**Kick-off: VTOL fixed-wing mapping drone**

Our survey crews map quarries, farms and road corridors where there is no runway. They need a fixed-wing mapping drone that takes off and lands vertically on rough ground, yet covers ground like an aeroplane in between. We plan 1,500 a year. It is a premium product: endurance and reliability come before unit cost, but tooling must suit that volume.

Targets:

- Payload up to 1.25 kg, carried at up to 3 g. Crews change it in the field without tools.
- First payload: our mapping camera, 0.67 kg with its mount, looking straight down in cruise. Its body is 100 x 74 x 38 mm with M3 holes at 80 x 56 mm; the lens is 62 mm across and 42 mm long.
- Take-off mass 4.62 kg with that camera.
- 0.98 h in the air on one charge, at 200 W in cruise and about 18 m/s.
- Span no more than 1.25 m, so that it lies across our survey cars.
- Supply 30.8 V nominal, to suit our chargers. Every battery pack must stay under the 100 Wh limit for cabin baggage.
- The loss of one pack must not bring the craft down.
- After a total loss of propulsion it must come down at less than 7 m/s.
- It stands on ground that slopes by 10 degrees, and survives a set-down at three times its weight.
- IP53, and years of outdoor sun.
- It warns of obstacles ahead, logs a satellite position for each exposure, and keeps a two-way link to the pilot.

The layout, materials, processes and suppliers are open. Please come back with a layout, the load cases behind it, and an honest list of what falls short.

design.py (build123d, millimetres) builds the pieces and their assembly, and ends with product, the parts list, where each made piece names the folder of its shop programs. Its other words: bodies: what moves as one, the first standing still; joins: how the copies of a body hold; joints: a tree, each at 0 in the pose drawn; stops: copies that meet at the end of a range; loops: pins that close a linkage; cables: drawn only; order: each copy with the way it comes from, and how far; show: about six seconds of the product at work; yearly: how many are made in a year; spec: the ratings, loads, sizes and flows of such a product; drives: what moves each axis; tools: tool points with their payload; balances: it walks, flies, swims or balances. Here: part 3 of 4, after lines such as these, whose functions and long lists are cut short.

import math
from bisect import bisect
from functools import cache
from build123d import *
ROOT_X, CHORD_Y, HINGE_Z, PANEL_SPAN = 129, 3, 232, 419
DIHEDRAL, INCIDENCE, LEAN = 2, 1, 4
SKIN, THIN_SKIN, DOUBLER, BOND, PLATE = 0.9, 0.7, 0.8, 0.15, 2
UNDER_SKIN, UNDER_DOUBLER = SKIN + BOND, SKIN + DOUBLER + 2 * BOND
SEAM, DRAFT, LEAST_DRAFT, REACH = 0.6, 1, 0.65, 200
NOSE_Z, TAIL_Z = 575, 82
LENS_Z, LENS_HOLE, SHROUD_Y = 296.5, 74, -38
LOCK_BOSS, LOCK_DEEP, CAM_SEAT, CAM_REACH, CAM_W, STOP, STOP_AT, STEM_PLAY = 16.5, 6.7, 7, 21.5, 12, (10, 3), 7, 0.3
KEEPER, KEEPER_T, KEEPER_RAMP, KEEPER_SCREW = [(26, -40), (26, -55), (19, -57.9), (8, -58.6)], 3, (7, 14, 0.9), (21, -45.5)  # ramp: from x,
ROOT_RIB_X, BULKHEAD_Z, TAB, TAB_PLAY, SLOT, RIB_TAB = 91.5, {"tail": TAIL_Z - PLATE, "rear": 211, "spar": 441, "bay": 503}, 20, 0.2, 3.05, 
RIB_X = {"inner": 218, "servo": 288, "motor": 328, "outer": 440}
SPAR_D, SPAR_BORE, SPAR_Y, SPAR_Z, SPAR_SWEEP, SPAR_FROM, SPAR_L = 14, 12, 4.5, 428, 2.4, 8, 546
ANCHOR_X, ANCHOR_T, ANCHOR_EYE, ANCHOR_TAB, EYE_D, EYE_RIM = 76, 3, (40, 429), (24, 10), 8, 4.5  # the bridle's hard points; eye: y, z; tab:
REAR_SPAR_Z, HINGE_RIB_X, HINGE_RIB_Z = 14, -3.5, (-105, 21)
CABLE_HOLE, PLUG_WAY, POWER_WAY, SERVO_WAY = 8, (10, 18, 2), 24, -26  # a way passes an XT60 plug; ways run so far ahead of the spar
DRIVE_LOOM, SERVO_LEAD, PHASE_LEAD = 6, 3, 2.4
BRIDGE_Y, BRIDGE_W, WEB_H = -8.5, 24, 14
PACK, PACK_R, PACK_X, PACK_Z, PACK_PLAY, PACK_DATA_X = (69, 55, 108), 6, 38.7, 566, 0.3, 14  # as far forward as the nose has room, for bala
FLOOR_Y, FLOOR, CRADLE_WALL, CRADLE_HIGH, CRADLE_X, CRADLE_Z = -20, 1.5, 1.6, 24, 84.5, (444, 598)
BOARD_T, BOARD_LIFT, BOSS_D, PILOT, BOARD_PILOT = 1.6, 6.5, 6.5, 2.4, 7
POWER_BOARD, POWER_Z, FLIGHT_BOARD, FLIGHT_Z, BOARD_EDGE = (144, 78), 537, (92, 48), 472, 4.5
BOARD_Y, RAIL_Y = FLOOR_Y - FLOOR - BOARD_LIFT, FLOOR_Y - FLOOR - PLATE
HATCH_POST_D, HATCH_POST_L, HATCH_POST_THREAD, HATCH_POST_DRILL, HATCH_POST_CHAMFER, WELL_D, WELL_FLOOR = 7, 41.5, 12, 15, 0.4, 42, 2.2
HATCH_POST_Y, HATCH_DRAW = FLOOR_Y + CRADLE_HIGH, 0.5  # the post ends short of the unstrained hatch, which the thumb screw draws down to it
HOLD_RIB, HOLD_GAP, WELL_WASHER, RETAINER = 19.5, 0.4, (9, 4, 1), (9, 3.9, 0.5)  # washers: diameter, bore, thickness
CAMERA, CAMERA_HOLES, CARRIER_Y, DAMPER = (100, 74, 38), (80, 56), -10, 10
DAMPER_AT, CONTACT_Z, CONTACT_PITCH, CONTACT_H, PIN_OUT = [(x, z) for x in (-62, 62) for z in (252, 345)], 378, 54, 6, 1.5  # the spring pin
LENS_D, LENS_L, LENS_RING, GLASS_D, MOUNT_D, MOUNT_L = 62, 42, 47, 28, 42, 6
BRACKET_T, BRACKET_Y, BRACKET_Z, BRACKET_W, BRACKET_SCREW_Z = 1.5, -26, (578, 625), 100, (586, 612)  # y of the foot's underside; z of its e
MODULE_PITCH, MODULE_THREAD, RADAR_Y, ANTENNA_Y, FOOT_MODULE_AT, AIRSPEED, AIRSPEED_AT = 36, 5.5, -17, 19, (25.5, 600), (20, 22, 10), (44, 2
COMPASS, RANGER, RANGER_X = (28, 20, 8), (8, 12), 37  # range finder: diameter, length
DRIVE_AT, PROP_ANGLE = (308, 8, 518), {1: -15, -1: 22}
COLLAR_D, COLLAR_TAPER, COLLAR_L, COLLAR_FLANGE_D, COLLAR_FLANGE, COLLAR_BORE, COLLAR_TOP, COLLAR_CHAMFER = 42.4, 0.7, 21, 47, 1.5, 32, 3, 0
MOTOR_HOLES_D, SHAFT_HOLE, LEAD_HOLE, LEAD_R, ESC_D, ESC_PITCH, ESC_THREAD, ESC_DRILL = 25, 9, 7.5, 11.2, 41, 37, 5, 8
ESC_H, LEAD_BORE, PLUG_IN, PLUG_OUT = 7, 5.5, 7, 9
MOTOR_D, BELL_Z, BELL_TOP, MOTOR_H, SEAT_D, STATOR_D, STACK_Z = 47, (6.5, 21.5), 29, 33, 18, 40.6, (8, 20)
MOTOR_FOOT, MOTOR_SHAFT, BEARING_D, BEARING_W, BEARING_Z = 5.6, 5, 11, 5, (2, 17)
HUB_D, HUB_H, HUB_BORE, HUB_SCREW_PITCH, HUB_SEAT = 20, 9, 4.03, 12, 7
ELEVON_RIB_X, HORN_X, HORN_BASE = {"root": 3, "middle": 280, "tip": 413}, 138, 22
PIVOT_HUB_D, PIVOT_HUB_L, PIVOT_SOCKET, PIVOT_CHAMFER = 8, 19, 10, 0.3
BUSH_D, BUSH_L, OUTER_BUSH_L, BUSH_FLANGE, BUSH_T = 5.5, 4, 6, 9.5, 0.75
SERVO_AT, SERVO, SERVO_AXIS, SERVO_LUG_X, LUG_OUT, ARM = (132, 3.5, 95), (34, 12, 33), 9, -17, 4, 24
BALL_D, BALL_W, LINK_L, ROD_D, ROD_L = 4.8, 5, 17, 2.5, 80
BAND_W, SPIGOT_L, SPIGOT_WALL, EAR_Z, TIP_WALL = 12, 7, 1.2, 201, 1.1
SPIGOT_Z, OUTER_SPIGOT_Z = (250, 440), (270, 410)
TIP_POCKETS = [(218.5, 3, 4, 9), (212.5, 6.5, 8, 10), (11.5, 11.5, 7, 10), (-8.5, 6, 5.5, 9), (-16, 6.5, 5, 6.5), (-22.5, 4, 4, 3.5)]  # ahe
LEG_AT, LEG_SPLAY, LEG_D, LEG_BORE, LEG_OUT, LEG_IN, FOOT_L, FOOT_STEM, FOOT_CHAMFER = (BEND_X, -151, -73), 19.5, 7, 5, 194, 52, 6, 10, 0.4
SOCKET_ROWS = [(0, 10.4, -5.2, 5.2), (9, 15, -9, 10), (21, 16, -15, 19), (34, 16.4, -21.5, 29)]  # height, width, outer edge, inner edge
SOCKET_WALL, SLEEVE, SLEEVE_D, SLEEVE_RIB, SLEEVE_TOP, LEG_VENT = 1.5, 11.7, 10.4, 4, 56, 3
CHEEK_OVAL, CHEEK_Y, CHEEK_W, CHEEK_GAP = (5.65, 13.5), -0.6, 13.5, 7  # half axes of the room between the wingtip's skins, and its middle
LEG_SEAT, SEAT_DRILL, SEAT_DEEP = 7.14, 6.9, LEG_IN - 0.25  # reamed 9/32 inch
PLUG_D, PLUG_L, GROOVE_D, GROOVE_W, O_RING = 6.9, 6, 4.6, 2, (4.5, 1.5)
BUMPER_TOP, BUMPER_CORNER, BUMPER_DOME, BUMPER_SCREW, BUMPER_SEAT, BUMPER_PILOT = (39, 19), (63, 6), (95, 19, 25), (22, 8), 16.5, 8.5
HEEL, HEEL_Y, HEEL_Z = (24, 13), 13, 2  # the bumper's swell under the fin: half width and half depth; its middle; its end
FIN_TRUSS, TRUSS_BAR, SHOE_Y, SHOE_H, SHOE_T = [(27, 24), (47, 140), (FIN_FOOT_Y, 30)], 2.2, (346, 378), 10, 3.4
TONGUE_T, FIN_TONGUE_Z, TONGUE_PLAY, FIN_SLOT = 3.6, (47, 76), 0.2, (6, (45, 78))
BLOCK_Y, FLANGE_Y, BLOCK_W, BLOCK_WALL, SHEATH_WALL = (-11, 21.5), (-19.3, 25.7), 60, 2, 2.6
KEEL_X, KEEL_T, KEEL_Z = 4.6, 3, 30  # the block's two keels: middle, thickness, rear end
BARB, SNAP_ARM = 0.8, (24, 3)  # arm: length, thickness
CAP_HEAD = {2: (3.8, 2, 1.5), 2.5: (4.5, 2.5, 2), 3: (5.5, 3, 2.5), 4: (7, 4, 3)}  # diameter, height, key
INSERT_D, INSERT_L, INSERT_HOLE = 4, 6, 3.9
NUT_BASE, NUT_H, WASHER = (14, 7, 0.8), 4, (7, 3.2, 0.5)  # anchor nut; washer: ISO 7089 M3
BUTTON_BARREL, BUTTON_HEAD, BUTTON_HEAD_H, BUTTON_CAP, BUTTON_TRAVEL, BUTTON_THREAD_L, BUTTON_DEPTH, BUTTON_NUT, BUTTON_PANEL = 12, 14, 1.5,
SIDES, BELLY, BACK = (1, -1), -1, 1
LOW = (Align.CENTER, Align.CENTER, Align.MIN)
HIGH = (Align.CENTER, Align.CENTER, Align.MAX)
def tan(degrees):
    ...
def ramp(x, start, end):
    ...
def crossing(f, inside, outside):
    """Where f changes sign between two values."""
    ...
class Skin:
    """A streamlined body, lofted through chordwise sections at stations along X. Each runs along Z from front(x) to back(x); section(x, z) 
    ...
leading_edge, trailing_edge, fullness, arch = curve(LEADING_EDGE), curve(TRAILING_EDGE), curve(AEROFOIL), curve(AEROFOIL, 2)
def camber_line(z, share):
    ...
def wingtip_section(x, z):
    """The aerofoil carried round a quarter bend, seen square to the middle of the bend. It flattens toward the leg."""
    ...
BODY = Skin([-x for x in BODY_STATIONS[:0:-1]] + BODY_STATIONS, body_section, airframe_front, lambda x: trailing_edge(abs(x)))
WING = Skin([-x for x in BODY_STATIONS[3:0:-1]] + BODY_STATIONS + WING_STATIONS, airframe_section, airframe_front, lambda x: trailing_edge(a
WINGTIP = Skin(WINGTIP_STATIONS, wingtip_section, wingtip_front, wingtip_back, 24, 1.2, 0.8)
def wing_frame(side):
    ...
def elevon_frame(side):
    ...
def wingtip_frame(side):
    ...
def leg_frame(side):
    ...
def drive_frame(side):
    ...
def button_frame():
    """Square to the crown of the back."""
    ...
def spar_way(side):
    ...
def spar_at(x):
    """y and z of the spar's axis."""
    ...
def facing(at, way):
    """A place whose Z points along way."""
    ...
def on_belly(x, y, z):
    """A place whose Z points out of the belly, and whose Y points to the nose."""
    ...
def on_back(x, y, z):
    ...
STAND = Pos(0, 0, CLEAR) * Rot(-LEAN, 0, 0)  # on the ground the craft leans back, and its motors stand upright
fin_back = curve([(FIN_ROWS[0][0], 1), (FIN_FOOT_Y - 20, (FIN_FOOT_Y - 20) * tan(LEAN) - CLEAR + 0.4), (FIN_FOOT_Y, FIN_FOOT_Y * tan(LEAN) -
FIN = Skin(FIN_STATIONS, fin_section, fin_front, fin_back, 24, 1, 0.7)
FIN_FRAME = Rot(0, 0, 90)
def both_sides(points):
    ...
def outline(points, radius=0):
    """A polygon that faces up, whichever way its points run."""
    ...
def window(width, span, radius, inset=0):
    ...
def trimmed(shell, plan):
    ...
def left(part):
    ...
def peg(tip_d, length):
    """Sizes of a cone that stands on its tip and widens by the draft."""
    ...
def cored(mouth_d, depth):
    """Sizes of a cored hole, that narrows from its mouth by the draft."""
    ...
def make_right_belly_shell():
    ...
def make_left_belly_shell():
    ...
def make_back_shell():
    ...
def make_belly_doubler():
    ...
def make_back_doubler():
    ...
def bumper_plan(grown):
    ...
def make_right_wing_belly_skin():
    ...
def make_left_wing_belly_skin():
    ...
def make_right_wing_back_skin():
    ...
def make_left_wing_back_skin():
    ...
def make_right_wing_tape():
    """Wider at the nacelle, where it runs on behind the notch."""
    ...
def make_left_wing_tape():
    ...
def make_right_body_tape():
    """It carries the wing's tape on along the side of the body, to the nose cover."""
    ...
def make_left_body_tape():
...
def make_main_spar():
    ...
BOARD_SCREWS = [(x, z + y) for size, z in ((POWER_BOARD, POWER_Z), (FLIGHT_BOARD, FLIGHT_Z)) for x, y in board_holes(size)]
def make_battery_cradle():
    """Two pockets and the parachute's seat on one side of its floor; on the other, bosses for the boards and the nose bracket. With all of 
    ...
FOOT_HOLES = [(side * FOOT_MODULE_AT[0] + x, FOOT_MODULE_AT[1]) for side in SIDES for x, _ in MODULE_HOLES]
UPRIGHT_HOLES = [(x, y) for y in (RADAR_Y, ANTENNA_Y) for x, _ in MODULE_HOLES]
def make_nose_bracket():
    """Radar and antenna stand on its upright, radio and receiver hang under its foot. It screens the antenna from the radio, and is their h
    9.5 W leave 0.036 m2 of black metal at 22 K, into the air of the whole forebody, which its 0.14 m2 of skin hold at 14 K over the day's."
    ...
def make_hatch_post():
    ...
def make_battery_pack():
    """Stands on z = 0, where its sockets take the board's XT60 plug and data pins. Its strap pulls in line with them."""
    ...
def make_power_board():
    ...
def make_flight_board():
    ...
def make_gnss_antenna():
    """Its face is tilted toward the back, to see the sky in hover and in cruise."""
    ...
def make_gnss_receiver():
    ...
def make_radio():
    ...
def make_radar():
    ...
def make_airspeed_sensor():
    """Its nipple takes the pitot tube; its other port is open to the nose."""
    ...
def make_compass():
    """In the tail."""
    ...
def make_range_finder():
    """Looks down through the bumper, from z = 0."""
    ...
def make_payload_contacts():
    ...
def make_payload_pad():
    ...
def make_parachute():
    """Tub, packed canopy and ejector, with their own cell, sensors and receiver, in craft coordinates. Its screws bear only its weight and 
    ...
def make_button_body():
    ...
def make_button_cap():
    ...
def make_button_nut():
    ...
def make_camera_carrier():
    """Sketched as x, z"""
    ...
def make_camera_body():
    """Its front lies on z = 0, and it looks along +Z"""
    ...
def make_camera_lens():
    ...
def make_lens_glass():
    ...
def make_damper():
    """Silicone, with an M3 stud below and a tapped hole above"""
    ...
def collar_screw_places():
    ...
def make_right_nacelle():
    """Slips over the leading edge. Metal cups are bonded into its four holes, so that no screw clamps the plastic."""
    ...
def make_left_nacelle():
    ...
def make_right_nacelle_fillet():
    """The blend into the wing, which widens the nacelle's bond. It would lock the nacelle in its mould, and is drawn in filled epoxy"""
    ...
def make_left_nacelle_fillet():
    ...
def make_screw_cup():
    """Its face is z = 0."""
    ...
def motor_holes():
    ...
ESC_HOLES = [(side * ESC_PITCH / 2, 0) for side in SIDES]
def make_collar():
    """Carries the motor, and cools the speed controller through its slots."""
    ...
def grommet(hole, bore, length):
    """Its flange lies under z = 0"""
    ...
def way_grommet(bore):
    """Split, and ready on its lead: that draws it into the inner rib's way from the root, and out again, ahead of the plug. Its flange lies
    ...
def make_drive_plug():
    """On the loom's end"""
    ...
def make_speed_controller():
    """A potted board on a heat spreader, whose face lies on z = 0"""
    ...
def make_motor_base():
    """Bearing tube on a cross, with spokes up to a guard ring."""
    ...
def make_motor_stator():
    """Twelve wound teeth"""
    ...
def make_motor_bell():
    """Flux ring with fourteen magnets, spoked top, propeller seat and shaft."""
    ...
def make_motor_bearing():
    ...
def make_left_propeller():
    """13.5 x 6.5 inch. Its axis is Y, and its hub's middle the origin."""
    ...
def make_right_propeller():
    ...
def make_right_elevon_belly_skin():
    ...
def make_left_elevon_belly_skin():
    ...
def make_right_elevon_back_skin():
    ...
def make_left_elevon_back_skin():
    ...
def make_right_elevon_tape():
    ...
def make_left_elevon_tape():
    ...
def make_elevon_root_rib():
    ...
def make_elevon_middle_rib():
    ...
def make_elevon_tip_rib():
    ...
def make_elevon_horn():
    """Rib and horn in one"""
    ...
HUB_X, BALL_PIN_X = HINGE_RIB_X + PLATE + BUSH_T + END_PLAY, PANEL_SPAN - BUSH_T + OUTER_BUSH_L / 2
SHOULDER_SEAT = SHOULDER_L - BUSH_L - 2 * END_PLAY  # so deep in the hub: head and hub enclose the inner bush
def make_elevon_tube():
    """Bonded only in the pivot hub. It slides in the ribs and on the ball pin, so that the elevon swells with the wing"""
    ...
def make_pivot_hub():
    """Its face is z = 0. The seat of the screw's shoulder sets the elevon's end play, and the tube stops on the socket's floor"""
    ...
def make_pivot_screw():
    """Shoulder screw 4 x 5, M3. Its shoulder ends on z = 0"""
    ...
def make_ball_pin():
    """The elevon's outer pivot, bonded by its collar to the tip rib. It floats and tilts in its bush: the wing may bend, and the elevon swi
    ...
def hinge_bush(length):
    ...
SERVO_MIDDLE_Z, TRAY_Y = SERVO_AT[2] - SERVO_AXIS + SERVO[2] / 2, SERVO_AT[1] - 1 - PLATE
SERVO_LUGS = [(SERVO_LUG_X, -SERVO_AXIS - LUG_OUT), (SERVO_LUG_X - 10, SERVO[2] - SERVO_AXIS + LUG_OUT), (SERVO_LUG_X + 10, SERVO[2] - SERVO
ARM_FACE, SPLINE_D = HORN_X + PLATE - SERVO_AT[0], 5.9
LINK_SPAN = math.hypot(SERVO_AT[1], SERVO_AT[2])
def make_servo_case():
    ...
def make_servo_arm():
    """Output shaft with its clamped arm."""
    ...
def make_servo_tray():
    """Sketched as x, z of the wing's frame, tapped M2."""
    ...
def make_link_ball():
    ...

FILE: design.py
def make_ball_link():
    """The eye's axis is Z, and its shank runs along X."""
    with BuildPart() as link:
        Cylinder(4, 2.8)
        with Locations(Pos(3.2, 0, 0) * Rot(0, 90, 0)):
            Cone(1.4, 2.2, 3, align=LOW)
        with Locations(Pos(6.2, 0, 0) * Rot(0, 90, 0)):
            Cylinder(2.2, LINK_L - 6.2, align=LOW)
            Cylinder(ROD_D / 2, LINK_L, align=LOW, mode=Mode.SUBTRACT)
        Sphere(BALL_D / 2 + 0.03, mode=Mode.SUBTRACT)
    return link.part


def make_pushrod():
    with BuildPart() as rod:
        Cylinder(ROD_D / 2, ROD_L, align=HIGH)
        chamfer(rod.edges().filter_by(GeomType.CIRCLE), 0.3)
    return rod.part


# ======== Wingtips and legs ========
def tip_section(x, depth, tail, nose=None):
    """The wing's section at x of its frame, depth under the surface: from tail to nose, or round the leading edge."""
    station, base = x + ROOT_X, CHORD_Y + x * tan(DIHEDRAL)
    def spot(z, side):
        return Vector(x, WING.surface(station, z, side) - side * depth - base, z - HINGE_Z)
    if nose:
        belly, back = ([spot(nose + (tail - nose) * k / 8, side) for k in range(9)] for side in (BELLY, BACK))
        return Face(Wire([Edge.make_spline(belly[::-1]), Edge.make_line(belly[0], back[0]), Edge.make_spline(back), Edge.make_line(back[-1], belly[-1])]))
    belly, back = ([Vector(x, p.Y - base, p.Z - HINGE_Z) for p in WING.profile(station, side, depth)] for side in (BELLY, BACK))
    return Face(Wire([Skin.spline(belly, BELLY, -1), Skin.spline(back, BACK, 1), Edge.make_line(back[-1], belly[-1])]))


@cache
def make_right_tip_rib():
    """The band between wing and wingtip, with a spigot into each, the spar's socket, and the ear for the elevon's outer bush."""
    inner, outer, lean = PANEL_SPAN, PANEL_SPAN + BAND_W, SPIGOT_L * tan(DRAFT)
    spar_y, spar_z = spar_at(ROOT_X + inner)
    with BuildPart() as rib:
        loft([tip_section(inner, 0, 0), tip_section(outer, 0.15, 0)])
        ear = EAR_Z - HINGE_Z
        extrude(Plane.XZ * outline([(inner - 1, ear - 1), (outer - 3, ear + 12), (outer + 1, ear + 27), (outer + 1, ear - 20), (inner - 1, ear - 20)]), amount=REACH, both=True, mode=Mode.SUBTRACT)
        for start, way, (tail, nose), depth, rise in ((inner, -1, SPIGOT_Z, UNDER_SKIN - 0.05, 0), (outer, 1, OUTER_SPIGOT_Z, TIP_WALL + BOND + 0.05, BOND)):
            end, floor = start + way * SPIGOT_L, outer - 1 + way
            loft([Pos(0, rise, 0) * face for face in (tip_section(start, depth, tail, nose), tip_section(end, depth + (1.2 - 0.7 * way) * lean, tail + lean, nose - lean))])
            spans = [(tail + 1.5, 315), (316.5, spar_z - 8.6), (spar_z + 8.6, nose - 1.5)] if way < 0 else [(tail + 1.5, nose - 1.5)]
            for low, high in spans:
                loft([tip_section(floor, depth + SPIGOT_WALL + 0.6, low + 0.3, high - 0.3), tip_section(end, depth + SPIGOT_WALL, low, high)], mode=Mode.SUBTRACT)
        with Locations(Pos(outer - 2, spar_y - CHORD_Y - inner * tan(DIHEDRAL), spar_z - HINGE_Z) * Rot(0, -90, 0)):
            Cone(SPAR_D / 2 + 0.25, SPAR_D / 2 + 0.45, BAND_W + SPIGOT_L, align=LOW, mode=Mode.SUBTRACT)
        with Locations(Pos(inner, 0, 0) * Rot(0, 90, 0)):
            Cone(*cored(BUSH_D + 0.12, BAND_W - 2), align=LOW, mode=Mode.SUBTRACT)
        for z, length, width, deep in TIP_POCKETS:
            with BuildSketch(Plane.YZ.offset(inner)):
                with Locations((camber_line(HINGE_Z + z, 1 - z / (leading_edge(ROOT_X + inner) - HINGE_Z)), z)):
                    RectangleRounded(width, length, 1)
            extrude(amount=deep, taper=DRAFT, mode=Mode.SUBTRACT)
    return rib.part


def make_left_tip_rib():
    return left(make_right_tip_rib())


@cache
def wingtip_skin(side):
    """Trimmed to the band and to the leg socket. BACK is the outer side."""
    to_wing, to_leg = (frame.inverse() * wingtip_frame(1) for frame in (wing_frame(1), leg_frame(1)))
    def seen(place, x, z, depth):
        middle, half = wingtip_section(x, z + 1.3 * depth * ramp(z, 350, 440))
        return (place * Pos(x, middle + side * max(half - depth * math.sqrt(2), 0), z)).position
    def at_band(z):
        return crossing(lambda x: min(seen(to_wing, x, z, d).X for d in (0, TIP_WALL)) - PANEL_SPAN - BAND_W - 2 * BOND, -38, -10), z
    def at_socket(x):
        return x, crossing(lambda z: min(seen(to_leg, x, z, d).Z for d in (0, TIP_WALL)) - SOCKET_ROWS[-1][0] - 2 * BOND, 150, 230)
    band = [at_band(z) for z in (460, 454, 451.5, 450.5, 448, 444, 436, 424, 408, 385, 360, 330, 300, 275, 255, 243, 235, 231, 222)]
    socket = [at_socket(x) for x in (72, 78, 84, 90, 96, 102, 107, 110, 113, 116)]
    return trimmed(WINGTIP.shell(side, 0, TIP_WALL), outline(band + [(0, 150)] + socket + [(socket[-1][0], band[0][1])]))


def make_right_wingtip_inner_skin():
    return wingtip_skin(BELLY)


def make_left_wingtip_inner_skin():
    return left(wingtip_skin(BELLY))


def make_right_wingtip_outer_skin():
    return wingtip_skin(BACK)


def make_left_wingtip_outer_skin():
    return left(wingtip_skin(BACK))


def socket_body(wall):
    rows = SOCKET_ROWS[bool(wall):]
    return Solid.make_loft([Wire.make_ellipse((high - low) / 2 - 1.3 * wall + 0.001, width / 2 - wall, Plane((0, (low + high) / 2, z), x_dir=(0, 1, 0))) for z, width, low, high in rows], ruled=True)


def make_leg_socket():
    """The rod's axis is Z. Two ribs centre its sleeve between the wingtip's skins, and two cheeks, bonded with gap-filling methacrylate, lead the leg's moment into them."""
    floor, top = SOCKET_ROWS[1][0] - 0.5, SOCKET_ROWS[-1][0]
    shoulder = Plane((0, CHEEK_Y, top - 1), x_dir=(1, 0, 0))
    with BuildPart() as room:
        add(socket_body(SOCKET_WALL))
        with BuildSketch(shoulder):  # the cheeks' roots
            Rectangle(2 * SLEEVE, CHEEK_W)
            Rectangle(CHEEK_GAP, CHEEK_W, mode=Mode.SUBTRACT)
        extrude(amount=-top, taper=-LEAST_DRAFT, mode=Mode.SUBTRACT)
    with BuildPart() as socket:
        add(socket_body(0))
        add(room.part, mode=Mode.SUBTRACT)
        with BuildSketch(Plane.XY.offset(floor)):  # sleeve and its two ribs
            Circle(SLEEVE_D / 2)
            Rectangle(SLEEVE + 0.3, SLEEVE_RIB)
        extrude(amount=SLEEVE_TOP - floor, taper=LEAST_DRAFT)
        with BuildSketch(shoulder):  # the cheeks
            Ellipse(*CHEEK_OVAL)
            Rectangle(2 * SLEEVE, CHEEK_W, mode=Mode.INTERSECT)
            Rectangle(CHEEK_GAP, CHEEK_W, mode=Mode.SUBTRACT)
        extrude(amount=SLEEVE_TOP - shoulder.origin.Z, taper=LEAST_DRAFT)
        Cylinder(LEG_SEAT / 2, SEAT_DEEP, align=LOW, mode=Mode.SUBTRACT)
        with Locations((0, 0, SEAT_DEEP)):  # the leg's plug bears on the drill's cone
            Cone(SEAT_DRILL / 2, 0, SEAT_DRILL / 2 * tan(31), align=LOW, mode=Mode.SUBTRACT)
        Cylinder(LEG_VENT / 2, SLEEVE_TOP, align=LOW, mode=Mode.SUBTRACT)
        chamfer(socket.edges().group_by(Axis.Z)[0].sort_by(SortBy.LENGTH)[0], 0.4)
    return socket.part


def make_leg_rod():
    return tube(LEG_D, LEG_BORE + 0.06, LEG_OUT + LEG_IN - FOOT_L - PLUG_L)


def make_leg_plug():
    """The rod's upper end, whose O-ring holds the leg in its socket. Its shoulder is z = 0"""
    with BuildPart() as plug:
        Cylinder(PLUG_D / 2, PLUG_L, align=LOW)
        Cylinder(LEG_BORE / 2, FOOT_STEM, align=HIGH)
        ends = plug.edges().filter_by(GeomType.CIRCLE).sort_by(Axis.Z)
        chamfer([ends[0], ends[-1]], FOOT_CHAMFER)
        with Locations((0, 0, (PLUG_L - GROOVE_W) / 2)):
            add(tube(LEG_D, GROOVE_D, GROOVE_W), mode=Mode.SUBTRACT)
    return plug.part


def make_o_ring():
    with BuildPart() as ring:
        Torus(sum(O_RING) / 2, O_RING[1] / 2)
    return ring.part


def make_leg_foot():
    """Its shoulder is z = 0."""
    with BuildPart() as foot:
        with BuildSketch(Plane.XZ):
            with BuildLine():
                Polyline((0, -FOOT_L), (0, FOOT_STEM), (LEG_BORE / 2 - FOOT_CHAMFER, FOOT_STEM), (LEG_BORE / 2, FOOT_STEM - FOOT_CHAMFER), (LEG_BORE / 2, 0), (LEG_D / 2, 0), (LEG_D / 2, LEG_D / 2 - FOOT_L))
                RadiusArc((LEG_D / 2, LEG_D / 2 - FOOT_L), (0, -FOOT_L), LEG_D / 2)
            make_face()
        revolve()
    return foot.part


# ======== Tail ========
def bumper_screws():
    return [(side * BUMPER_SCREW[0], BUMPER_SCREW[1]) for side in SIDES]


RANGER_AT = (RANGER_X, BUMPER_SCREW[1], BUMPER_TOP[1] - RANGER[1])


def make_tail_bumper():
    wide, deep, high = BUMPER_DOME
    with BuildPart() as dome:
        Sphere(high, rotation=(90, 0, 0))
        scale(by=(wide / high, deep / high, 1))
    with BuildPart() as heel:
        for z, less in ((HEEL_Z, 0.6), (BUMPER_TOP[1], 0)):
            with BuildSketch(Plane.XY.offset(z)):
                with Locations((0, HEEL_Y)):
                    Ellipse(HEEL[0] - less, HEEL[1] - less)
        loft()
        fillet(heel.edges().group_by(Axis.Z)[0], 2)
    with BuildPart() as bumper:
        add(trimmed(BODY.solid(), bumper_plan(0)))
        add(Pos(0, BUMPER_SCREW[1], high) * dome.part, mode=Mode.INTERSECT)
        add(heel.part)
        with Locations(*bumper_screws()):
            Cylinder(1.6, 2 * high, align=LOW, mode=Mode.SUBTRACT)
            Cone(3.3, 3, BUMPER_SEAT, align=LOW, mode=Mode.SUBTRACT)
        with BuildSketch(Plane.XY.offset(6)):  # hollow, so that it gives
            with Locations((0, HEEL_Y - 1.5)):
                RectangleRounded(28, 19, 6)
            with Locations((-RANGER_X, BUMPER_SCREW[1])):
                RectangleRounded(17, 8, 2)
        extrude(amount=high, taper=-4, mode=Mode.SUBTRACT)
        with Locations(RANGER_AT):  # the range finder's seat and window
            Cone(*peg(RANGER[0] - 0.4, high), align=LOW, mode=Mode.SUBTRACT)
            Cone(RANGER[0] / 2 - 0.7, RANGER[0] / 2 - 1, 10, align=HIGH, mode=Mode.SUBTRACT)
    return bumper.part


def make_tail_block():
    """A sheath for the fin's tongue, and two bosses for the bumper. Its flange seats on the tail bulkhead.
    Two keels, abraded and primed, are bonded along both doublers' straps, and lead the fin's moment into the skins in shear"""
    middle, top, bottom = BUMPER_SCREW[1], BULKHEAD_Z["tail"], BUMPER_TOP[1]
    parting = Plane.XZ.offset(-middle)
    sheath = window(TONGUE_T + 2 * SHEATH_WALL, (FIN_TONGUE_Z[0] - SHEATH_WALL, top - 1), 2)
    flange = outline(both_sides([(BLOCK_W / 2, top - SHEATH_WALL), (BLOCK_W / 2, top)]))
    with BuildPart() as block:
        with BuildSketch(parting):
            with Locations(*[(side * KEEL_X, KEEL_Z) for side in SIDES]):
                Rectangle(KEEL_T, top - 1 - KEEL_Z, align=(Align.CENTER, Align.MIN))
        extrude(amount=FLANGE_Y[1] - FLANGE_Y[0], both=True, taper=LEAST_DRAFT)
        add(BODY.solid(UNDER_DOUBLER), mode=Mode.INTERSECT)
        for plan, ends in ((sheath, BLOCK_Y), (flange, FLANGE_Y)):
            for end in ends:
                extrude(parting * plan, amount=middle - end, taper=LEAST_DRAFT)
        with BuildSketch(parting):
            add(outline(both_sides([(BLOCK_W / 2 - 1, bottom + 1), (BLOCK_W / 2 - 1, top - 1)])))
            with Locations((-16, 58), (16, 58)):
                RectangleRounded(14, 26, 4, mode=Mode.SUBTRACT)
        extrude(amount=BLOCK_WALL / 2, both=True)
        with BuildSketch(parting):
            with Locations((0, bottom)):
                Rectangle(BLOCK_W, BLOCK_WALL, align=(Align.CENTER, Align.MIN))
        extrude(amount=7, both=True, taper=LEAST_DRAFT)
        with Locations(*[(x, y, bottom) for x, y in bumper_screws()]):
            Cylinder(BOSS_D / 2, 10, align=LOW)
            Cylinder(PILOT / 2, BUMPER_PILOT, align=LOW, mode=Mode.SUBTRACT)
        with BuildSketch(Plane.XZ.offset(-BLOCK_Y[0])):
            with Locations((0, sum(FIN_TONGUE_Z) / 2)):
                Rectangle(TONGUE_T + TONGUE_PLAY, FIN_TONGUE_Z[1] - FIN_TONGUE_Z[0] + TONGUE_PLAY)
        extrude(amount=BLOCK_Y[0] - BLOCK_Y[1], taper=-LEAST_DRAFT, mode=Mode.SUBTRACT)
    return block.part


def fin_root_line():
    """As y, z: round the bumper's heel, and along the back."""
    y, z = HEEL_Y + HEEL[1] + 0.8, BUMPER_TOP[1] + 0.8
    return [(y, -10), (y, z), *((BODY.surface(0, k, BACK) + 0.4, k) for k in (z, *range(35, 200, 15)))]


def shoe_plan(grown):
    """The fin's foot, as y, z."""
    return outline([(y, fin_back(y) - 10 * grown) for y in range(SHOE_Y[0], SHOE_Y[1] + 1, 4)] + [(SHOE_Y[1] + grown, fin_back(SHOE_Y[1]) + SHOE_H / 2 + grown), (SHOE_Y[0] - grown, fin_back(SHOE_Y[0]) + SHOE_H + grown)])


@cache
def make_left_fin_skin():
    """In the fin's frame: X is the craft's Y."""
    line = fin_root_line()
    return trimmed(FIN.shell(BACK, 0, THIN_SKIN), outline(line + [(3 * REACH, line[k][1]) for k in (-1, 0)]) - shoe_plan(0.3))


def make_right_fin_skin():
    return mirror(make_left_fin_skin(), Plane.XZ)


def make_fin_root():
    """A truss between the fin's skins, from a solid shoe that meets the ground to a tongue that tapers like its sheath. The snap arm lies on its upper edge, which the craft's weight leaves unloaded"""
    (low, high), (end, mouth) = FIN_TONGUE_Z, BLOCK_Y
    tip, grow, corners = end - 4, (mouth - end) * tan(LEAST_DRAFT), [Vector(p) for p in FIN_TRUSS]
    with BuildPart() as tongue:
        with BuildSketch(Plane.XZ):
            add(outline([(tip, high - 0.8), (end - 1.6, high + BARB), (end - 0.8, high + BARB), (end - 0.2, high), (end, high), (mouth, high + grow), (30, high + grow), (62, high + 3), (62, low - 16), (30, low - grow),
                         (mouth, low - grow), (end + 1.5, low), (end, low + 1.5), (tip, high - 13)]))
            with Locations((tip, high - SNAP_ARM[1] - 1)):
                SlotOverall(2 * SNAP_ARM[0], 2, mode=Mode.SUBTRACT)
        extrude(amount=TONGUE_T, both=True)
        flank = [(tip, TONGUE_T / 2), (end, TONGUE_T / 2), (mouth, TONGUE_T / 2 + grow), (62, TONGUE_T / 2 + grow)]
        extrude(outline(flank + [(x, -y) for x, y in flank[::-1]]), amount=REACH, mode=Mode.INTERSECT)
    with BuildPart() as frame:
        for a, b in ((corners[0], corners[1]), (corners[1], corners[2]), (corners[2], corners[0]), ((corners[0] + corners[1]) / 2, (corners[1] + corners[2]) / 2), ((corners[0] + corners[1]) / 2, (corners[0] + corners[2]) / 2)):
            with BuildSketch(Plane.XZ):
                with Locations((a + b) / 2):
                    SlotCenterToCenter((b - a).length, TRUSS_BAR, rotation=math.degrees(math.atan2((b - a).Y, (b - a).X)))
            extrude(amount=7, both=True, taper=DRAFT)
        extrude(Plane.XZ * (Pos(0, SHOE_H) * shoe_plan(0)), amount=SHOE_T, both=True)
        add(FIN.solid(THIN_SKIN + BOND - 0.03), mode=Mode.INTERSECT)
        extrude(Plane.XZ * shoe_plan(0), amount=SHOE_T / 2, both=True)
        add(tongue.part)
    return frame.part


# ======== Screws and other standard parts ========
@cache
def cap_screw(d, length):
    head, high, key = CAP_HEAD[d]
    with BuildPart() as screw:
        Cylinder(head / 2, high, align=LOW)
        chamfer(screw.edges().group_by(Axis.Z)[-1], 0.08 * d)
        Cylinder(d / 2, length, align=HIGH)
        with BuildSketch(Plane.XY.offset(high)):
            RegularPolygon(key / 2, 6, major_radius=False)
        extrude(amount=-0.55 * high, mode=Mode.SUBTRACT)
    return screw.part


def turned_screw(head, d, length, key):
    with BuildPart() as screw:
        with BuildSketch(Plane.XZ):
            add(outline([(0, -length), *head, (0, head[-1][1])]))
        revolve()
        with BuildSketch(Plane.XY.offset(head[-1][1])):
            RegularPolygon(key / 2, 6, major_radius=False)
        extrude(amount=-0.37 * d, mode=Mode.SUBTRACT)
    return screw.part


@cache
def button_screw(d, length):
    return turned_screw([(d / 2, -length), (d / 2, 0), (0.94 * d, 0), (0.94 * d, 0.1 * d), (0.8 * d, 0.3 * d), (0.42 * d, 0.55 * d)], d, length, 0.6 * d)


@cache
def sunk_screw(length):
    return turned_screw([(1.5, -length), (1.5, -1.86), (3.36, 0)], 3, length, 2)


@cache
def tapping_screw(length):
    return turned_screw([(0.3, -length), (1.45, 2.3 - length), (1.45, 0), (2.75, 0), (2.75, 1.4), (1.8, 2.4)], 2.9, length, 2.4)


def make_lock_nut():
    with BuildPart() as nut:
        with BuildSketch():
            RegularPolygon(2.5, 6, major_radius=False)
            Circle(ROD_D / 2, mode=Mode.SUBTRACT)
        extrude(amount=2)
    return nut.part


def make_thumb_screw():
    """DIN 464 M4 x 10; a retaining washer keeps it in the hatch."""
    with BuildPart() as screw:
        Cylinder(2, 10, align=HIGH)
        Cylinder(4, 6, align=LOW)
        with Locations((0, 0, 6)):
            Cylinder(8, 3.5, align=LOW)
            with PolarLocations(8, 24):
                Cylinder(0.4, 3.5, align=LOW, mode=Mode.SUBTRACT)
    return screw.part


def make_insert():
    with BuildPart() as insert:
        Cylinder(INSERT_D / 2, INSERT_L, align=HIGH)
        Hole(1.5)
    return insert.part


def make_anchor_nut():
    """Self-locking M3. Its base is bonded on z = 0."""
    with BuildPart() as nut:
        with BuildSketch():
            SlotOverall(*NUT_BASE[:2])
        extrude(amount=NUT_BASE[2])
        Cylinder(2.5, NUT_H, align=LOW)
        Hole(1.5)
    return nut.part


# ======== Places ========
UPSIDE_DOWN, FOOT_Z = Rot(180, 0, 0), FOOT_L - LEG_OUT
CAMERA_FRAME, BALL_X = on_belly(0, CARRIER_Y + PLATE, LENS_Z), HORN_X + PLATE + BALL_W / 2


def spanwise(side, x):
    """A place x out along the span, whose Z points outboard."""
    return Pos(side * x, 0, 0) * Rot(0, side * 90, 0)


def rib_place(side, x):
    return Plane.YZ.offset(side * x).location


def grommet_place(side, ahead):
    y, z = spar_at(RIB_X["inner"])
    return Pos(0, y, z + ahead) * spanwise(side, RIB_X["inner"] - PLATE / 2)


def module_places():
    (x, z), face = FOOT_MODULE_AT, BRACKET_Z[1] + BRACKET_T
    return {"Radar": Pos(0, RADAR_Y, face), "GNSS antenna": Pos(0, ANTENNA_Y, face), "Airspeed sensor": Pos(*AIRSPEED_AT, face), "GNSS receiver": on_belly(-x, BRACKET_Y, z), "Radio": on_belly(x, BRACKET_Y, z)}


def plug_place(side):
    return drive_frame(side) * Pos(0, 0, PLUG_IN - COLLAR_L - PLATE - ESC_H)


def motor_frame(side):
    return drive_frame(side) * Pos(0, 0, COLLAR_FLANGE)


def hub_frame(side):
    return motor_frame(side) * Rot(0, 0, PROP_ANGLE[side])


def servo_frame(side):
    return wing_frame(side) * Pos(side * SERVO_AT[0], *SERVO_AT[1:])


def ball_places(side):
    """The pushrod's two ends: at the servo's arm, and at the horn."""
    return [wing_frame(side) * Pos(0, y + ARM, z) * spanwise(side, BALL_X) for y, z in (SERVO_AT[1:], (0, 0))]


def link_places(side):
    arm, horn = ball_places(side)
    return [Plane(a.position, x_dir=b.position - a.position, z_dir=a.z_axis.direction).location for a, b in ((arm, horn), (horn, arm))]


if __name__ == "__main__":
    assembly = Compound(children=[
        *[STAND * rib_place(side, ROOT_RIB_X + PLATE / 2) * make_root_rib() for side in SIDES],  # Root rib
        STAND * Pos(0, 0, BULKHEAD_Z["tail"]) * make_tail_bulkhead(),  # Tail bulkhead-1
        STAND * Pos(0, 0, BULKHEAD_Z["rear"]) * make_rear_bulkhead(),  # Rear bulkhead-1
        STAND * Pos(0, 0, BULKHEAD_Z["spar"]) * make_spar_bulkhead(),  # Spar bulkhead-1
        STAND * Pos(0, 0, BULKHEAD_Z["bay"]) * make_bay_bulkhead(),  # Bay bulkhead-1
        STAND * on_back(0, BRIDGE_Y, CONTACT_Z) * make_contact_bridge(),  # Contact bridge-1
        *[STAND * Pos(0, BRIDGE_Y + PLATE, CONTACT_Z + side * (NUT_BASE[1] / 2 + PLATE)) * make_bridge_web() for side in SIDES],  # Bridge web
        *[STAND * on_back(x, BRIDGE_Y + PLATE, CONTACT_Z) * make_anchor_nut() for x, _ in CONTACT_HOLES],  # Contact nut
        *[STAND * Pos(0, RAIL_Y + PLATE / 2, 0) * Rot(0, 0, 90 - 90 * side) * Rot(90, 0, 0) * make_cradle_rail() for side in SIDES],  # Cradle rail
        *[STAND * on_belly(x, RAIL_Y, z) * Rot(0, 0, 90) * make_anchor_nut() for x, z in RAIL_HOLES],  # Rail nut
        STAND * Pos(0, 0, BULKHEAD_Z["spar"] + PLATE) * make_lock_keeper(),  # Lock keeper-1
        *[STAND * Pos(x, y, BULKHEAD_Z["spar"]) * UPSIDE_DOWN * make_anchor_nut() for x, y in KEEPER_SCREWS],  # Keeper nut
        *[STAND * Pos(x, y, BULKHEAD_Z["spar"] + PLATE + KEEPER_T) * button_screw(3, 10) for x, y in KEEPER_SCREWS],  # Keeper screw
        STAND * Pos(*SWITCH_AT) * make_lock_switch(),  # Lock switch-1
        *[STAND * rib_place(side, ANCHOR_X) * make_bridle_anchor() for side in SIDES],  # Bridle anchor
        STAND * make_spar_joiner(),  # Spar joiner-1
        *[STAND * facing(Vector(0, SPAR_Y, SPAR_Z) + spar_way(side) * SPAR_FROM, spar_way(side)) * make_main_spar() for side in SIDES],  # Main spar
        *[STAND * rib_place(side, RIB_X["inner"]) * make_inner_rib() for side in SIDES],  # Inner rib
        *[STAND * grommet_place(side, POWER_WAY) * way_grommet(DRIVE_LOOM) for side in SIDES],  # Loom grommet
        *[STAND * grommet_place(side, SERVO_WAY) * way_grommet(SERVO_LEAD) for side in SIDES],  # Servo grommet
        *[STAND * rib_place(side, RIB_X["servo"]) * make_servo_rib() for side in SIDES],  # Servo rib
        *[STAND * rib_place(side, RIB_X["motor"]) * make_motor_rib() for side in SIDES],  # Motor rib
        *[STAND * rib_place(side, RIB_X["outer"]) * make_outer_rib() for side in SIDES],  # Outer rib
        *[STAND * wing_frame(side) * Pos(0, 0, REAR_SPAR_Z + PLATE / 2) * Rot(0, 90 - 90 * side, 0) * make_rear_spar() for side in SIDES],  # Rear spar
        *[STAND * wing_frame(side) * rib_place(side, HINGE_RIB_X + PLATE / 2) * make_hinge_rib() for side in SIDES],  # Hinge rib
        STAND * make_tail_block(),  # Tail block-1

        STAND * make_belly_doubler(),  # Belly doubler-1
        STAND * make_back_doubler(),  # Back doubler-1
        STAND * make_right_belly_shell(),  # Right belly shell-1
        STAND * make_left_belly_shell(),  # Left belly shell-1
        STAND * make_back_shell(),  # Back shell-1
        STAND * make_right_wing_belly_skin(),  # Right wing belly skin-1
        STAND * make_left_wing_belly_skin(),  # Left wing belly skin-1
        STAND * make_right_wing_back_skin(),  # Right wing back skin-1
        STAND * make_left_wing_back_skin(),  # Left wing back skin-1
        STAND * make_right_wing_tape(),  # Right wing tape-1
        STAND * make_left_wing_tape(),  # Left wing tape-1
        STAND * make_right_body_tape(),  # Right body tape-1
        STAND * make_left_body_tape(),  # Left body tape-1
        STAND * make_nose_cover(),  # Nose cover-1
        STAND * Pos(0, 0, NOSE_Z) * make_nose_seal(),  # Nose seal-1
        *[STAND * on_belly(x, FLOOR_Y - FLOOR, z) * Rot(0, 0, 90) * make_anchor_nut() for x, z in NOSE_SCREWS],  # Nose nut
        *[STAND * on_back(x, SHELF_Y, z) * button_screw(3, 8) for x, z in NOSE_SCREWS],  # Nose screw
        STAND * make_front_panel(),  # Front panel-1
        STAND * make_rear_panel(),  # Rear panel-1
        STAND * make_parachute(),  # Parachute-1
        *[STAND * on_back(x, FLOOR_Y + PLATE, z) * button_screw(3, 10) for x, z in CHUTE_SCREWS],  # Parachute screw

        STAND * make_parachute_lid(),  # Parachute lid-1
        STAND * button_frame() * make_button_body(),  # Power button-1
        STAND * button_frame() * make_button_cap(),  # Button cap-1
        STAND * button_frame() * Pos(0, 0, BUTTON_PANEL - UNDER_SKIN - DOUBLER) * make_button_nut(),  # Button nut-1
        STAND * Pos(0, CHORD_Y, TAIL_Z) * make_compass(),  # Compass-1

        STAND * make_battery_cradle(),  # Battery cradle-1
        *[STAND * on_back(x, FLOOR_Y, z) * button_screw(3, 8) for x, z in CRADLE_SCREWS],  # Cradle screw
        STAND * on_belly(0, BOARD_Y, POWER_Z) * make_power_board(),  # Power board-1
        STAND * on_belly(0, BOARD_Y, FLIGHT_Z) * make_flight_board(),  # Flight board-1
        *[STAND * on_belly(x, BOARD_Y - BOARD_T, z) * tapping_screw(8) for x, z in BOARD_SCREWS],  # Board screw
        STAND * make_nose_bracket(),  # Nose bracket-1
        *[STAND * on_belly(0, BRACKET_Y, z) * tapping_screw(9.5) for z in BRACKET_SCREW_Z],  # Bracket screw
        STAND * module_places()["Radar"] * make_radar(),  # Radar-1
        STAND * module_places()["GNSS antenna"] * make_gnss_antenna(),  # GNSS antenna-1
        STAND * module_places()["Airspeed sensor"] * make_airspeed_sensor(),  # Airspeed sensor-1
        STAND * module_places()["GNSS receiver"] * make_gnss_receiver(),  # GNSS receiver-1
        STAND * module_places()["Radio"] * make_radio(),  # Radio-1
        *[STAND * Pos(x, y, BRACKET_Z[1]) * UPSIDE_DOWN * cap_screw(2.5, 6) for x, y in UPRIGHT_HOLES],  # Upright screw
        *[STAND * on_back(x, BRACKET_Y + BRACKET_T, z) * cap_screw(2.5, 6) for x, z in FOOT_HOLES],  # Foot screw
        STAND * on_belly(0, BRIDGE_Y, CONTACT_Z) * make_payload_contacts(),  # Payload contacts-1
        *[STAND * on_belly(x, BRIDGE_Y - PLATE, CONTACT_Z) * button_screw(3, 8) for x, _ in CONTACT_HOLES],  # Contact screw
        STAND * on_back(0, HATCH_POST_Y, PACK_Z) * make_hatch_post(),  # Hatch post-1
        STAND * on_belly(0, FLOOR_Y - FLOOR, PACK_Z) * button_screw(4, 35),  # Post screw-1
        *[STAND * on_back(side * PACK_X, FLOOR_Y, PACK_Z) * make_battery_pack() for side in SIDES],  # Battery pack
        STAND * make_battery_hatch(),  # Battery hatch-1
        STAND * make_hatch_seal(),  # Hatch seal-1
        STAND * on_back(0, HATCH_SEAT_Y + WELL_FLOOR, PACK_Z) * tube(*WELL_WASHER),  # Sealing washer-1
        STAND * on_belly(0, HATCH_SEAT_Y, PACK_Z) * tube(*RETAINER),  # Screw retainer-1
        STAND * on_back(0, HATCH_SEAT_Y + WELL_FLOOR + 0.8 * WELL_WASHER[2], PACK_Z) * make_thumb_screw(),  # Thumb screw-1

        STAND * make_payload_seal(),  # Payload seal-1
        STAND * make_payload_cover(),  # Payload cover-1
        STAND * KNOB_FRAME * make_payload_knob(),  # Payload knob-1
        STAND * KNOB_FRAME * Pos(0, 0, -CAM_SEAT) * make_wave_washer(),  # Wave washer-1
        STAND * KNOB_FRAME * Pos(0, 0, -CAM_SEAT - PLATE) * make_lock_cam(),  # Lock cam-1
        STAND * KNOB_FRAME * Pos(0, 0, -CAM_SEAT - PLATE - WASHER[2]) * tube(*WASHER),  # Cam washer-1
        STAND * KNOB_FRAME * Pos(0, 0, -CAM_SEAT - PLATE - WASHER[2]) * UPSIDE_DOWN * tapping_screw(9.5),  # Cam screw-1
        *[STAND * on_back(*at) * make_insert() for at in COVER_POSTS],  # Post insert
        *[STAND * on_back(x, DAMPER_Y, z) * make_damper() for x, z in DAMPER_AT],  # Damper
        STAND * on_belly(0, CARRIER_Y + PLATE, 0) * make_camera_carrier(),  # Camera carrier-1
        *[STAND * on_back(x, CARRIER_Y + PLATE, z) * button_screw(3, 6) for x, z in DAMPER_AT],  # Carrier screw
        STAND * CAMERA_FRAME * make_camera_body(),  # Camera body-1
        STAND * CAMERA_FRAME * make_camera_lens(),  # Camera lens-1
        STAND * CAMERA_FRAME * make_lens_glass(),  # Lens glass-1
        STAND * on_belly(0, SHROUD_Y, LENS_Z) * make_lens_seal(),  # Lens seal-1
        *[STAND * CAMERA_FRAME * Pos(a * CAMERA_HOLES[0] / 2, b * CAMERA_HOLES[1] / 2, PLATE) * button_screw(3, 6) for a in SIDES for b in SIDES],  # Camera screw
        STAND * on_back(0, PAD_Y, CONTACT_Z) * make_payload_pad(),  # Payload pad-1
        *[STAND * on_back(x, PAD_Y + PLATE, CONTACT_Z) * button_screw(3, 6) for x, _ in CONTACT_HOLES],  # Pad screw

        STAND * drive_frame(1) * make_right_nacelle(),  # Right nacelle-1
        STAND * drive_frame(-1) * make_left_nacelle(),  # Left nacelle-1
        STAND * drive_frame(1) * make_right_nacelle_fillet(),  # Right nacelle fillet-1
        STAND * drive_frame(-1) * make_left_nacelle_fillet(),  # Left nacelle fillet-1
        *[STAND * drive_frame(side) * place * make_screw_cup() for side in SIDES for place in collar_screw_places()],  # Screw cup
        *[STAND * drive_frame(side) * make_collar() for side in SIDES],  # Collar
        *[STAND * drive_frame(side) * place * sunk_screw(8) for side in SIDES for place in collar_screw_places()],  # Collar screw
        *[STAND * motor_frame(side) * Pos(0, LEAD_R, -COLLAR_TOP) * grommet(LEAD_HOLE, LEAD_BORE, COLLAR_TOP) for side in SIDES],  # Lead grommet
        *[STAND * drive_frame(side) * Pos(0, 0, -COLLAR_L) * make_speed_controller() for side in SIDES],  # Speed controller
        *[STAND * plug_place(side) * make_drive_plug() for side in SIDES],  # Drive plug
        *[STAND * drive_frame(side) * Pos(x, y, -COLLAR_L - PLATE) * UPSIDE_DOWN * cap_screw(2.5, 6) for side in SIDES for x, y in ESC_HOLES],  # Controller screw
        *[STAND * motor_frame(side) * make_motor_base() for side in SIDES],  # Motor base
        *[STAND * motor_frame(side) * make_motor_stator() for side in SIDES],  # Motor stator
        *[STAND * motor_frame(side) * Pos(0, 0, z) * make_motor_bearing() for side in SIDES for z in BEARING_Z],  # Motor bearing
        *[STAND * hub_frame(side) * make_motor_bell() for side in SIDES],  # Motor bell
        *[STAND * motor_frame(side) * Pos(x, y, -COLLAR_TOP) * UPSIDE_DOWN * button_screw(3, 8) for side in SIDES for x, y in motor_holes()],  # Motor screw, thread lock
        STAND * hub_frame(1) * on_belly(0, 0, MOTOR_H + HUB_H / 2) * make_right_propeller(),  # Right propeller-1
        STAND * hub_frame(-1) * on_belly(0, 0, MOTOR_H + HUB_H / 2) * make_left_propeller(),  # Left propeller-1
        *[STAND * hub_frame(side) * Pos(a * HUB_SCREW_PITCH / 2, 0, MOTOR_H + HUB_SEAT) * cap_screw(3, 12) for side in SIDES for a in SIDES],  # Propeller screw, thread lock

        STAND * elevon_frame(1) * make_right_elevon_belly_skin(),  # Right elevon belly skin-1
        STAND * elevon_frame(1) * make_right_elevon_back_skin(),  # Right elevon back skin-1
        STAND * elevon_frame(-1) * make_left_elevon_belly_skin(),  # Left elevon belly skin-1
        STAND * elevon_frame(-1) * make_left_elevon_back_skin(),  # Left elevon back skin-1
        STAND * elevon_frame(1) * make_right_elevon_tape(),  # Right elevon tape-1
        STAND * elevon_frame(-1) * make_left_elevon_tape(),  # Left elevon tape-1
        *[STAND * elevon_frame(side) * rib_place(side, ELEVON_RIB_X["root"] + PLATE / 2) * make_elevon_root_rib() for side in SIDES],  # Elevon root rib
        *[STAND * elevon_frame(side) * rib_place(side, ELEVON_RIB_X["middle"] + PLATE / 2) * make_elevon_middle_rib() for side in SIDES],  # Elevon middle rib
        *[STAND * elevon_frame(side) * rib_place(side, ELEVON_RIB_X["tip"] + PLATE / 2) * make_elevon_tip_rib() for side in SIDES],  # Elevon tip rib
        *[STAND * elevon_frame(side) * rib_place(side, HORN_X + PLATE / 2) * make_elevon_horn() for side in SIDES],  # Elevon horn
        *[STAND * wing_frame(side) * spanwise(side, HUB_X + PIVOT_HUB_L - PIVOT_SOCKET) * make_elevon_tube() for side in SIDES],  # Elevon tube
        *[STAND * wing_frame(side) * spanwise(side, HUB_X) * make_pivot_hub() for side in SIDES],  # Pivot hub
        *[STAND * wing_frame(side) * spanwise(side, HUB_X + SHOULDER_SEAT) * UPSIDE_DOWN * make_pivot_screw() for side in SIDES],  # Pivot screw, thread lock
        *[STAND * wing_frame(side) * spanwise(side, BALL_PIN_X) * make_ball_pin() for side in SIDES],  # Ball pin
        *[STAND * wing_frame(side) * spanwise(side, HINGE_RIB_X + PLATE) * hinge_bush(BUSH_L) for side in SIDES],  # Inner bush
        *[STAND * wing_frame(side) * spanwise(side, PANEL_SPAN) * UPSIDE_DOWN * hinge_bush(OUTER_BUSH_L) for side in SIDES],  # Outer bush
        *[STAND * wing_frame(side) * Pos(0, TRAY_Y + PLATE / 2, 0) * Rot(0, 0, 90 - 90 * side) * Rot(90, 0, 0) * make_servo_tray() for side in SIDES],  # Servo tray
        *[STAND * servo_frame(side) * Rot(0, 0, 90 - 90 * side) * make_servo_case() for side in SIDES],  # Servo
        *[STAND * servo_frame(side) * Rot(0, 90 - 90 * side, 0) * make_servo_arm() for side in SIDES],  # Servo arm
        *[STAND * servo_frame(side) * on_back(side * x, 1, z) * cap_screw(2, 4) for side in SIDES for x, z in SERVO_LUGS],  # Servo screw
        *[STAND * place * make_link_ball() for side in SIDES for place in ball_places(side)],  # Link ball
        *[STAND * place * Pos(0, 0, BALL_W / 2) * cap_screw(2, 8) for side in SIDES for place in ball_places(side)],  # Link screw, thread lock
        *[STAND * place * make_ball_link() for side in SIDES for place in link_places(side)],  # Ball link
        *[STAND * link_places(side)[0] * spanwise(1, (LINK_SPAN + ROD_L) / 2) * make_pushrod() for side in SIDES],  # Pushrod
        *[STAND * place * spanwise(1, LINK_L) * make_lock_nut() for side in SIDES for place in link_places(side)],  # Lock nut
        STAND * make_right_servo_cover(),  # Right servo cover-1
        STAND * make_left_servo_cover(),  # Left servo cover-1

        STAND * wing_frame(1) * make_right_tip_rib(),  # Right tip rib-1
        STAND * wing_frame(-1) * make_left_tip_rib(),  # Left tip rib-1
        STAND * wingtip_frame(1) * make_right_wingtip_inner_skin(),  # Right wingtip inner skin-1
        STAND * wingtip_frame(1) * make_right_wingtip_outer_skin(),  # Right wingtip outer skin-1
        STAND * wingtip_frame(-1) * make_left_wingtip_inner_skin(),  # Left wingtip inner skin-1
        STAND * wingtip_frame(-1) * make_left_wingtip_outer_skin(),  # Left wingtip outer skin-1
        *[STAND * leg_frame(side) * make_leg_socket() for side in SIDES],  # Leg socket
        *[STAND * leg_frame(side) * Pos(0, 0, FOOT_Z) * make_leg_rod() for side in SIDES],  # Leg rod
        *[STAND * leg_frame(side) * Pos(0, 0, FOOT_Z) * make_leg_foot() for side in SIDES],  # Leg foot
        *[STAND * leg_frame(side) * Pos(0, 0, LEG_IN - PLUG_L) * make_leg_plug() for side in SIDES],  # Leg plug
        *[STAND * leg_frame(side) * Pos(0, 0, LEG_IN - PLUG_L / 2) * make_o_ring() for side in SIDES],  # Leg O-ring
        STAND * make_tail_bumper(),  # Tail bumper-1
        STAND * Pos(*RANGER_AT) * make_range_finder(),  # Range finder-1
        *[STAND * Pos(x, y, BUMPER_SEAT) * UPSIDE_DOWN * tapping_screw(9.5) for x, y in bumper_screws()],  # Bumper screw
        STAND * FIN_FRAME * make_fin_root(),  # Fin root-1
        STAND * FIN_FRAME * make_left_fin_skin(),  # Left fin skin-1
        STAND * FIN_FRAME * make_right_fin_skin(),  # Right fin skin-1
    ])


# ======== The product ========
def point(place):
    """A point of the craft, or a place's origin, as it stands on the ground."""
    return list((STAND * (place if isinstance(place, Location) else Pos(*place))).position)


def way(vector, frame=Location()):
    return list(((STAND * frame) * Pos(*vector)).position - (STAND * frame).position)


def copies(name, first, last=None):
    return [f"{name}-{k}" for k in (range(first, last + 1) if last else range(1, first + 1))]


def made(names, material, finish):
    return {name: {"folder": name.lower().replace(" ", "_"), "material": material, "finish": finish} for name in names}


def handed(*names):
    return [f"{hand} {name}" for name in names for hand in ("Right", "Left")]


def bought(name, material, finish, grams, *threads):
    return {"bought": name, "material": material, "finish": finish, "grams": grams, **({"threads": list(threads)} if threads else {})}


def thread(d, start, end, male=False):
    return {"male": male, "d": d, "pitch": {2: 0.4, 2.5: 0.45, 3: 0.5, 4: 0.7, BUTTON_BARREL: 0.75, MOUNT_D: 1}[d], "from": list(start), "to": list(end)}


def module_threads(holes):
    return [thread(2.5, (x, y, 0), (x, y, MODULE_THREAD)) for x, y in holes]


def put(names, vector, travel, frame=Location()):
    return {"put": [names] if isinstance(names, str) else names, "from": way(vector, frame), "travel": travel}


def glued(name, *others):
    return [[name, other, "glue"] for other in others]


def lead(d, finish, *stops):
    """A cable through points of the craft, each with its direction."""
    return {"d": d, "finish": finish, "through": [["airframe", point(at), way(Vector(toward).normalized())] for at, toward in stops]}


ORANGE, GREY, BLACK, ANODISED = "#f97c00 plastic", "#2c3338 plastic", "black plastic", "#1c1c1e anodised"
MOTOR = "brushless outrunner motor 4112, 420 KV, 8S, 1000 W, shaft 5"
WING_SERVO = "wing servo 12 mm, steel gears, magnetic sensor, plug-in lead, 7.4 V 2.5 A, 1.8 N m"
BALL_LINK = "ball link M2.5, ball 4.8 with bore 2"
MAPPING_CAMERA = "mapping camera 61 MP with 35 mm lens, trigger, exposure signal and UART, 10 to 18 V, 8 W"
PUSH_BUTTON = "panel push button 12 mm, momentary, flush, 2 A"
HANDS = [(1, 1, "Right", "right"), (-1, 2, "Left", "left")]  # side, number of its copies, name
TO_BELLY, TO_BACK, TO_NOSE, TO_TAIL = (0, -1, 0), (0, 1, 0), (0, 0, 1), (0, 0, -1)

PIECES = {
    **made(handed("belly shell", "fin skin", "nacelle") + ["Belly doubler", "Back doubler", "Nose cover", "Front panel", "Rear panel", "Payload cover"], "ASA", GREY),
    **made(handed("wing belly skin", "wing back skin", "elevon belly skin", "elevon back skin", "wingtip inner skin", "wingtip outer skin", "servo cover") + ["Back shell", "Battery hatch", "Parachute lid"], "ASA", ORANGE),
    **made(handed("tip rib"), "ASA", "#f08c00 plastic"),
    **made(["Root rib", "Inner rib", "Servo rib", "Motor rib", "Outer rib", "Hinge rib", "Rear spar", "Tail bulkhead", "Rear bulkhead", "Spar bulkhead", "Bay bulkhead", "Contact bridge", "Bridge web", "Cradle rail",
            "Elevon root rib", "Elevon middle rib", "Elevon tip rib"], "ASA", GREY),
    **made(["Leg socket"], "ASA", GREY),
    **made(handed("propeller") + ["Tail block", "Fin root"], "PA6-GF30", GREY),
    **made(["Payload knob"], "PA6-GF30", BLACK),
    **made(["Battery cradle"], "PC-ABS V0", BLACK),
    **made(["Tail bumper"], "TPU", GREY),
    **made(["Collar", "Leg foot", "Leg plug", "Camera carrier", "Spar joiner", "Bridle anchor", "Pivot hub"], "aluminium 6061-T6", ANODISED),
    **made(["Nose bracket"], "aluminium 5052-H32", ANODISED),
    **made(["Hatch post", "Servo tray", "Elevon horn"], "aluminium 6061-T6", "aluminium"),
    **made(["Lock cam", "Lock keeper"], "stainless steel 304", "stainless steel"),
    **made(["Ball pin"], "stainless steel 303", "stainless steel"),
    **made(["Lens seal"], "foam", "black rubber"),
    **made(["Power board", "Flight board"], "FR4", "green"),
    "Main spar": bought("roll-wrapped carbon tube 14 x 12, cut to 546", "carbon fibre", "black carbon", 35),
    "Elevon tube": bought("pultruded carbon tube 6 x 4, cut to 402", "carbon fibre", "black carbon", 10),
    "Leg rod": bought("pultruded carbon tube 7 x 5, cut to 234", "carbon fibre", "#3a3a3c plastic", 7),
    "Motor base": bought(MOTOR, "aluminium", ANODISED, 22, *[thread(3, (x, y, 0), (x, y, MOTOR_FOOT)) for x, y in motor_holes()]),
    "Motor stator": bought(MOTOR, "electrical steel and copper", "#5a3418 paint", 72),
    "Motor bearing": bought(MOTOR, "bearing steel", "steel", 2),
    "Motor bell": bought(MOTOR, "steel", "#3c3c3e paint", 52, *[thread(3, (a * HUB_SCREW_PITCH / 2, 0, MOTOR_H), (a * HUB_SCREW_PITCH / 2, 0, MOTOR_H - 6)) for a in SIDES]),
    "Speed controller": bought("potted speed controller 12S 50 V 50 A, DShot, with XT60I socket and three 3.5 mm bullet sockets", "aluminium", BLACK, 34),
    "Drive plug": bought("XT60I plug with signal pin, 30 A, 60 A peak", "PA6", "yellow plastic", 4),
    "Screw cup": bought("countersunk washer M3, 7.9 x 2.2", "aluminium", ANODISED, 0.18),
    **{name: bought("filled epoxy resin, drawn as a fillet R7", "epoxy resin", GREY, 0.8) for name in handed("nacelle fillet")},
    **{name: bought("glass tape 160 g/m2, laid wet in epoxy", "glass fibre", "white plastic", grams) for part, grams in (("wing", 3.2), ("body", 2), ("elevon", 1.9)) for name in handed(f"{part} tape")},
    "Servo": bought(WING_SERVO, "aluminium", ANODISED, 32),
    "Servo arm": bought(WING_SERVO, "aluminium", ANODISED, 3, thread(2, (ARM_FACE, ARM, 0), (ARM_FACE - 3, ARM, 0))),
    "Link ball": bought(BALL_LINK, "brass", "brass", 0.4),
    "Ball link": bought(BALL_LINK, "PA6", BLACK, 0.4, thread(2.5, (LINK_L, 0, 0), (6.2, 0, 0))),
    "Battery pack": bought("lithium-polymer smart pack 8S 30.8 V 99 Wh with protection, fuse, thermistor, CAN gauge, soft-start switch, XT60 socket and pull strap", "PC", BLACK, 525),
    "Camera body": bought(MAPPING_CAMERA, "magnesium", BLACK, 245, thread(MOUNT_D, (0, 0, 0), (0, 0, -MOUNT_L - 2)), *[thread(3, (a * CAMERA_HOLES[0] / 2, b * CAMERA_HOLES[1] / 2, 0), (a * CAMERA_HOLES[0] / 2, b * CAMERA_HOLES[1] / 2, -5)) for a in SIDES for b in SIDES]),
    "Camera lens": bought(MAPPING_CAMERA, "aluminium", BLACK, 200, thread(MOUNT_D, (0, 0, 0), (0, 0, -MOUNT_L), True)),
    "Lens glass": bought(MAPPING_CAMERA, "glass", "#101418 glass", 12),
    "Damper": bought("rubber buffer mount 10 x 10 M3, stud 5 mm and tapped hole", "silicone", "black rubber", 2.5, thread(3, (0, 0, 0), (0, 0, -5), True), thread(3, (0, 0, DAMPER), (0, 0, DAMPER - 4.6))),
    "Payload contacts": bought("spring-pin block 16-way, 7 A, stroke 3", "PA6", BLACK, 7),
    "Payload pad": bought("contact pad block 16-way, 7 A", "PA6", BLACK, 7),
    "GNSS antenna": bought("multi-band GNSS antenna, active, 5 V", "PC", "white plastic", 38, *module_threads(MODULE_HOLES)),
    "GNSS receiver": bought("dual multi-band GNSS receiver with PPK log, event input and PPS, 5 V 1.5 W", "aluminium", "aluminium", 42, *module_threads(MODULE_HOLES)),
    "Radio": bought("2.4 GHz and LTE link with ADS-B receiver and antennas, 12 V 5 W", "aluminium", "aluminium", 55, *module_threads(MODULE_HOLES)),
    "Radar": bought("obstacle radar 60 GHz, CAN, 12 V 3 W", "PC", BLACK, 45, *module_threads(MODULE_HOLES)),
    "Airspeed sensor": bought("differential pressure sensor 500 Pa, CAN, 5 V", "PC", BLACK, 6),
    "Compass": bought("potted compass, CAN, 5 V", "PC", BLACK, 5),
    "Lock switch": bought("sealed micro switch 13.3 x 7 x 5.3 with bent lever and leads", "PA6", BLACK, 1),
    "Range finder": bought("potted laser range finder 12 m, 8 x 12, CAN, 5 V", "PC", BLACK, 1.5),
    "Parachute": bought("parachute module 3 m2 with spring ejector, its own cell, trigger and receiver, and a motor stop output, 5 V", "PC", BLACK, 290),
    "Power button": bought(PUSH_BUTTON, "stainless steel 304", "stainless steel", 5, thread(BUTTON_BARREL, (0, 0, 0), (0, 0, -BUTTON_THREAD_L), True)),
    "Button cap": bought(PUSH_BUTTON, "stainless steel 304", "stainless steel", 0.8),
    "Button nut": bought(PUSH_BUTTON, "nickel brass", "nickel", 1.1, thread(BUTTON_BARREL, (0, 0, -BUTTON_PANEL), (0, 0, -BUTTON_PANEL - 3))),
    "Wave washer": {**bought("wave spring washer for bearing 624, 12.6 x 10 x 0.2, 15 N", "spring steel", "bright steel", 0.072), "flexible": True},
    "Lead grommet": bought("flanged rubber grommet 7.5 x 5.5 x 3, flange 9.5", "rubber EPDM", "black rubber", 0.13),
    "Loom grommet": bought("split rubber grommet 18 x 10 x 4, bore 6", "rubber EPDM", "black rubber", 0.9),
    "Servo grommet": bought("split rubber grommet 18 x 10 x 4, bore 3", "rubber EPDM", "black rubber", 1),
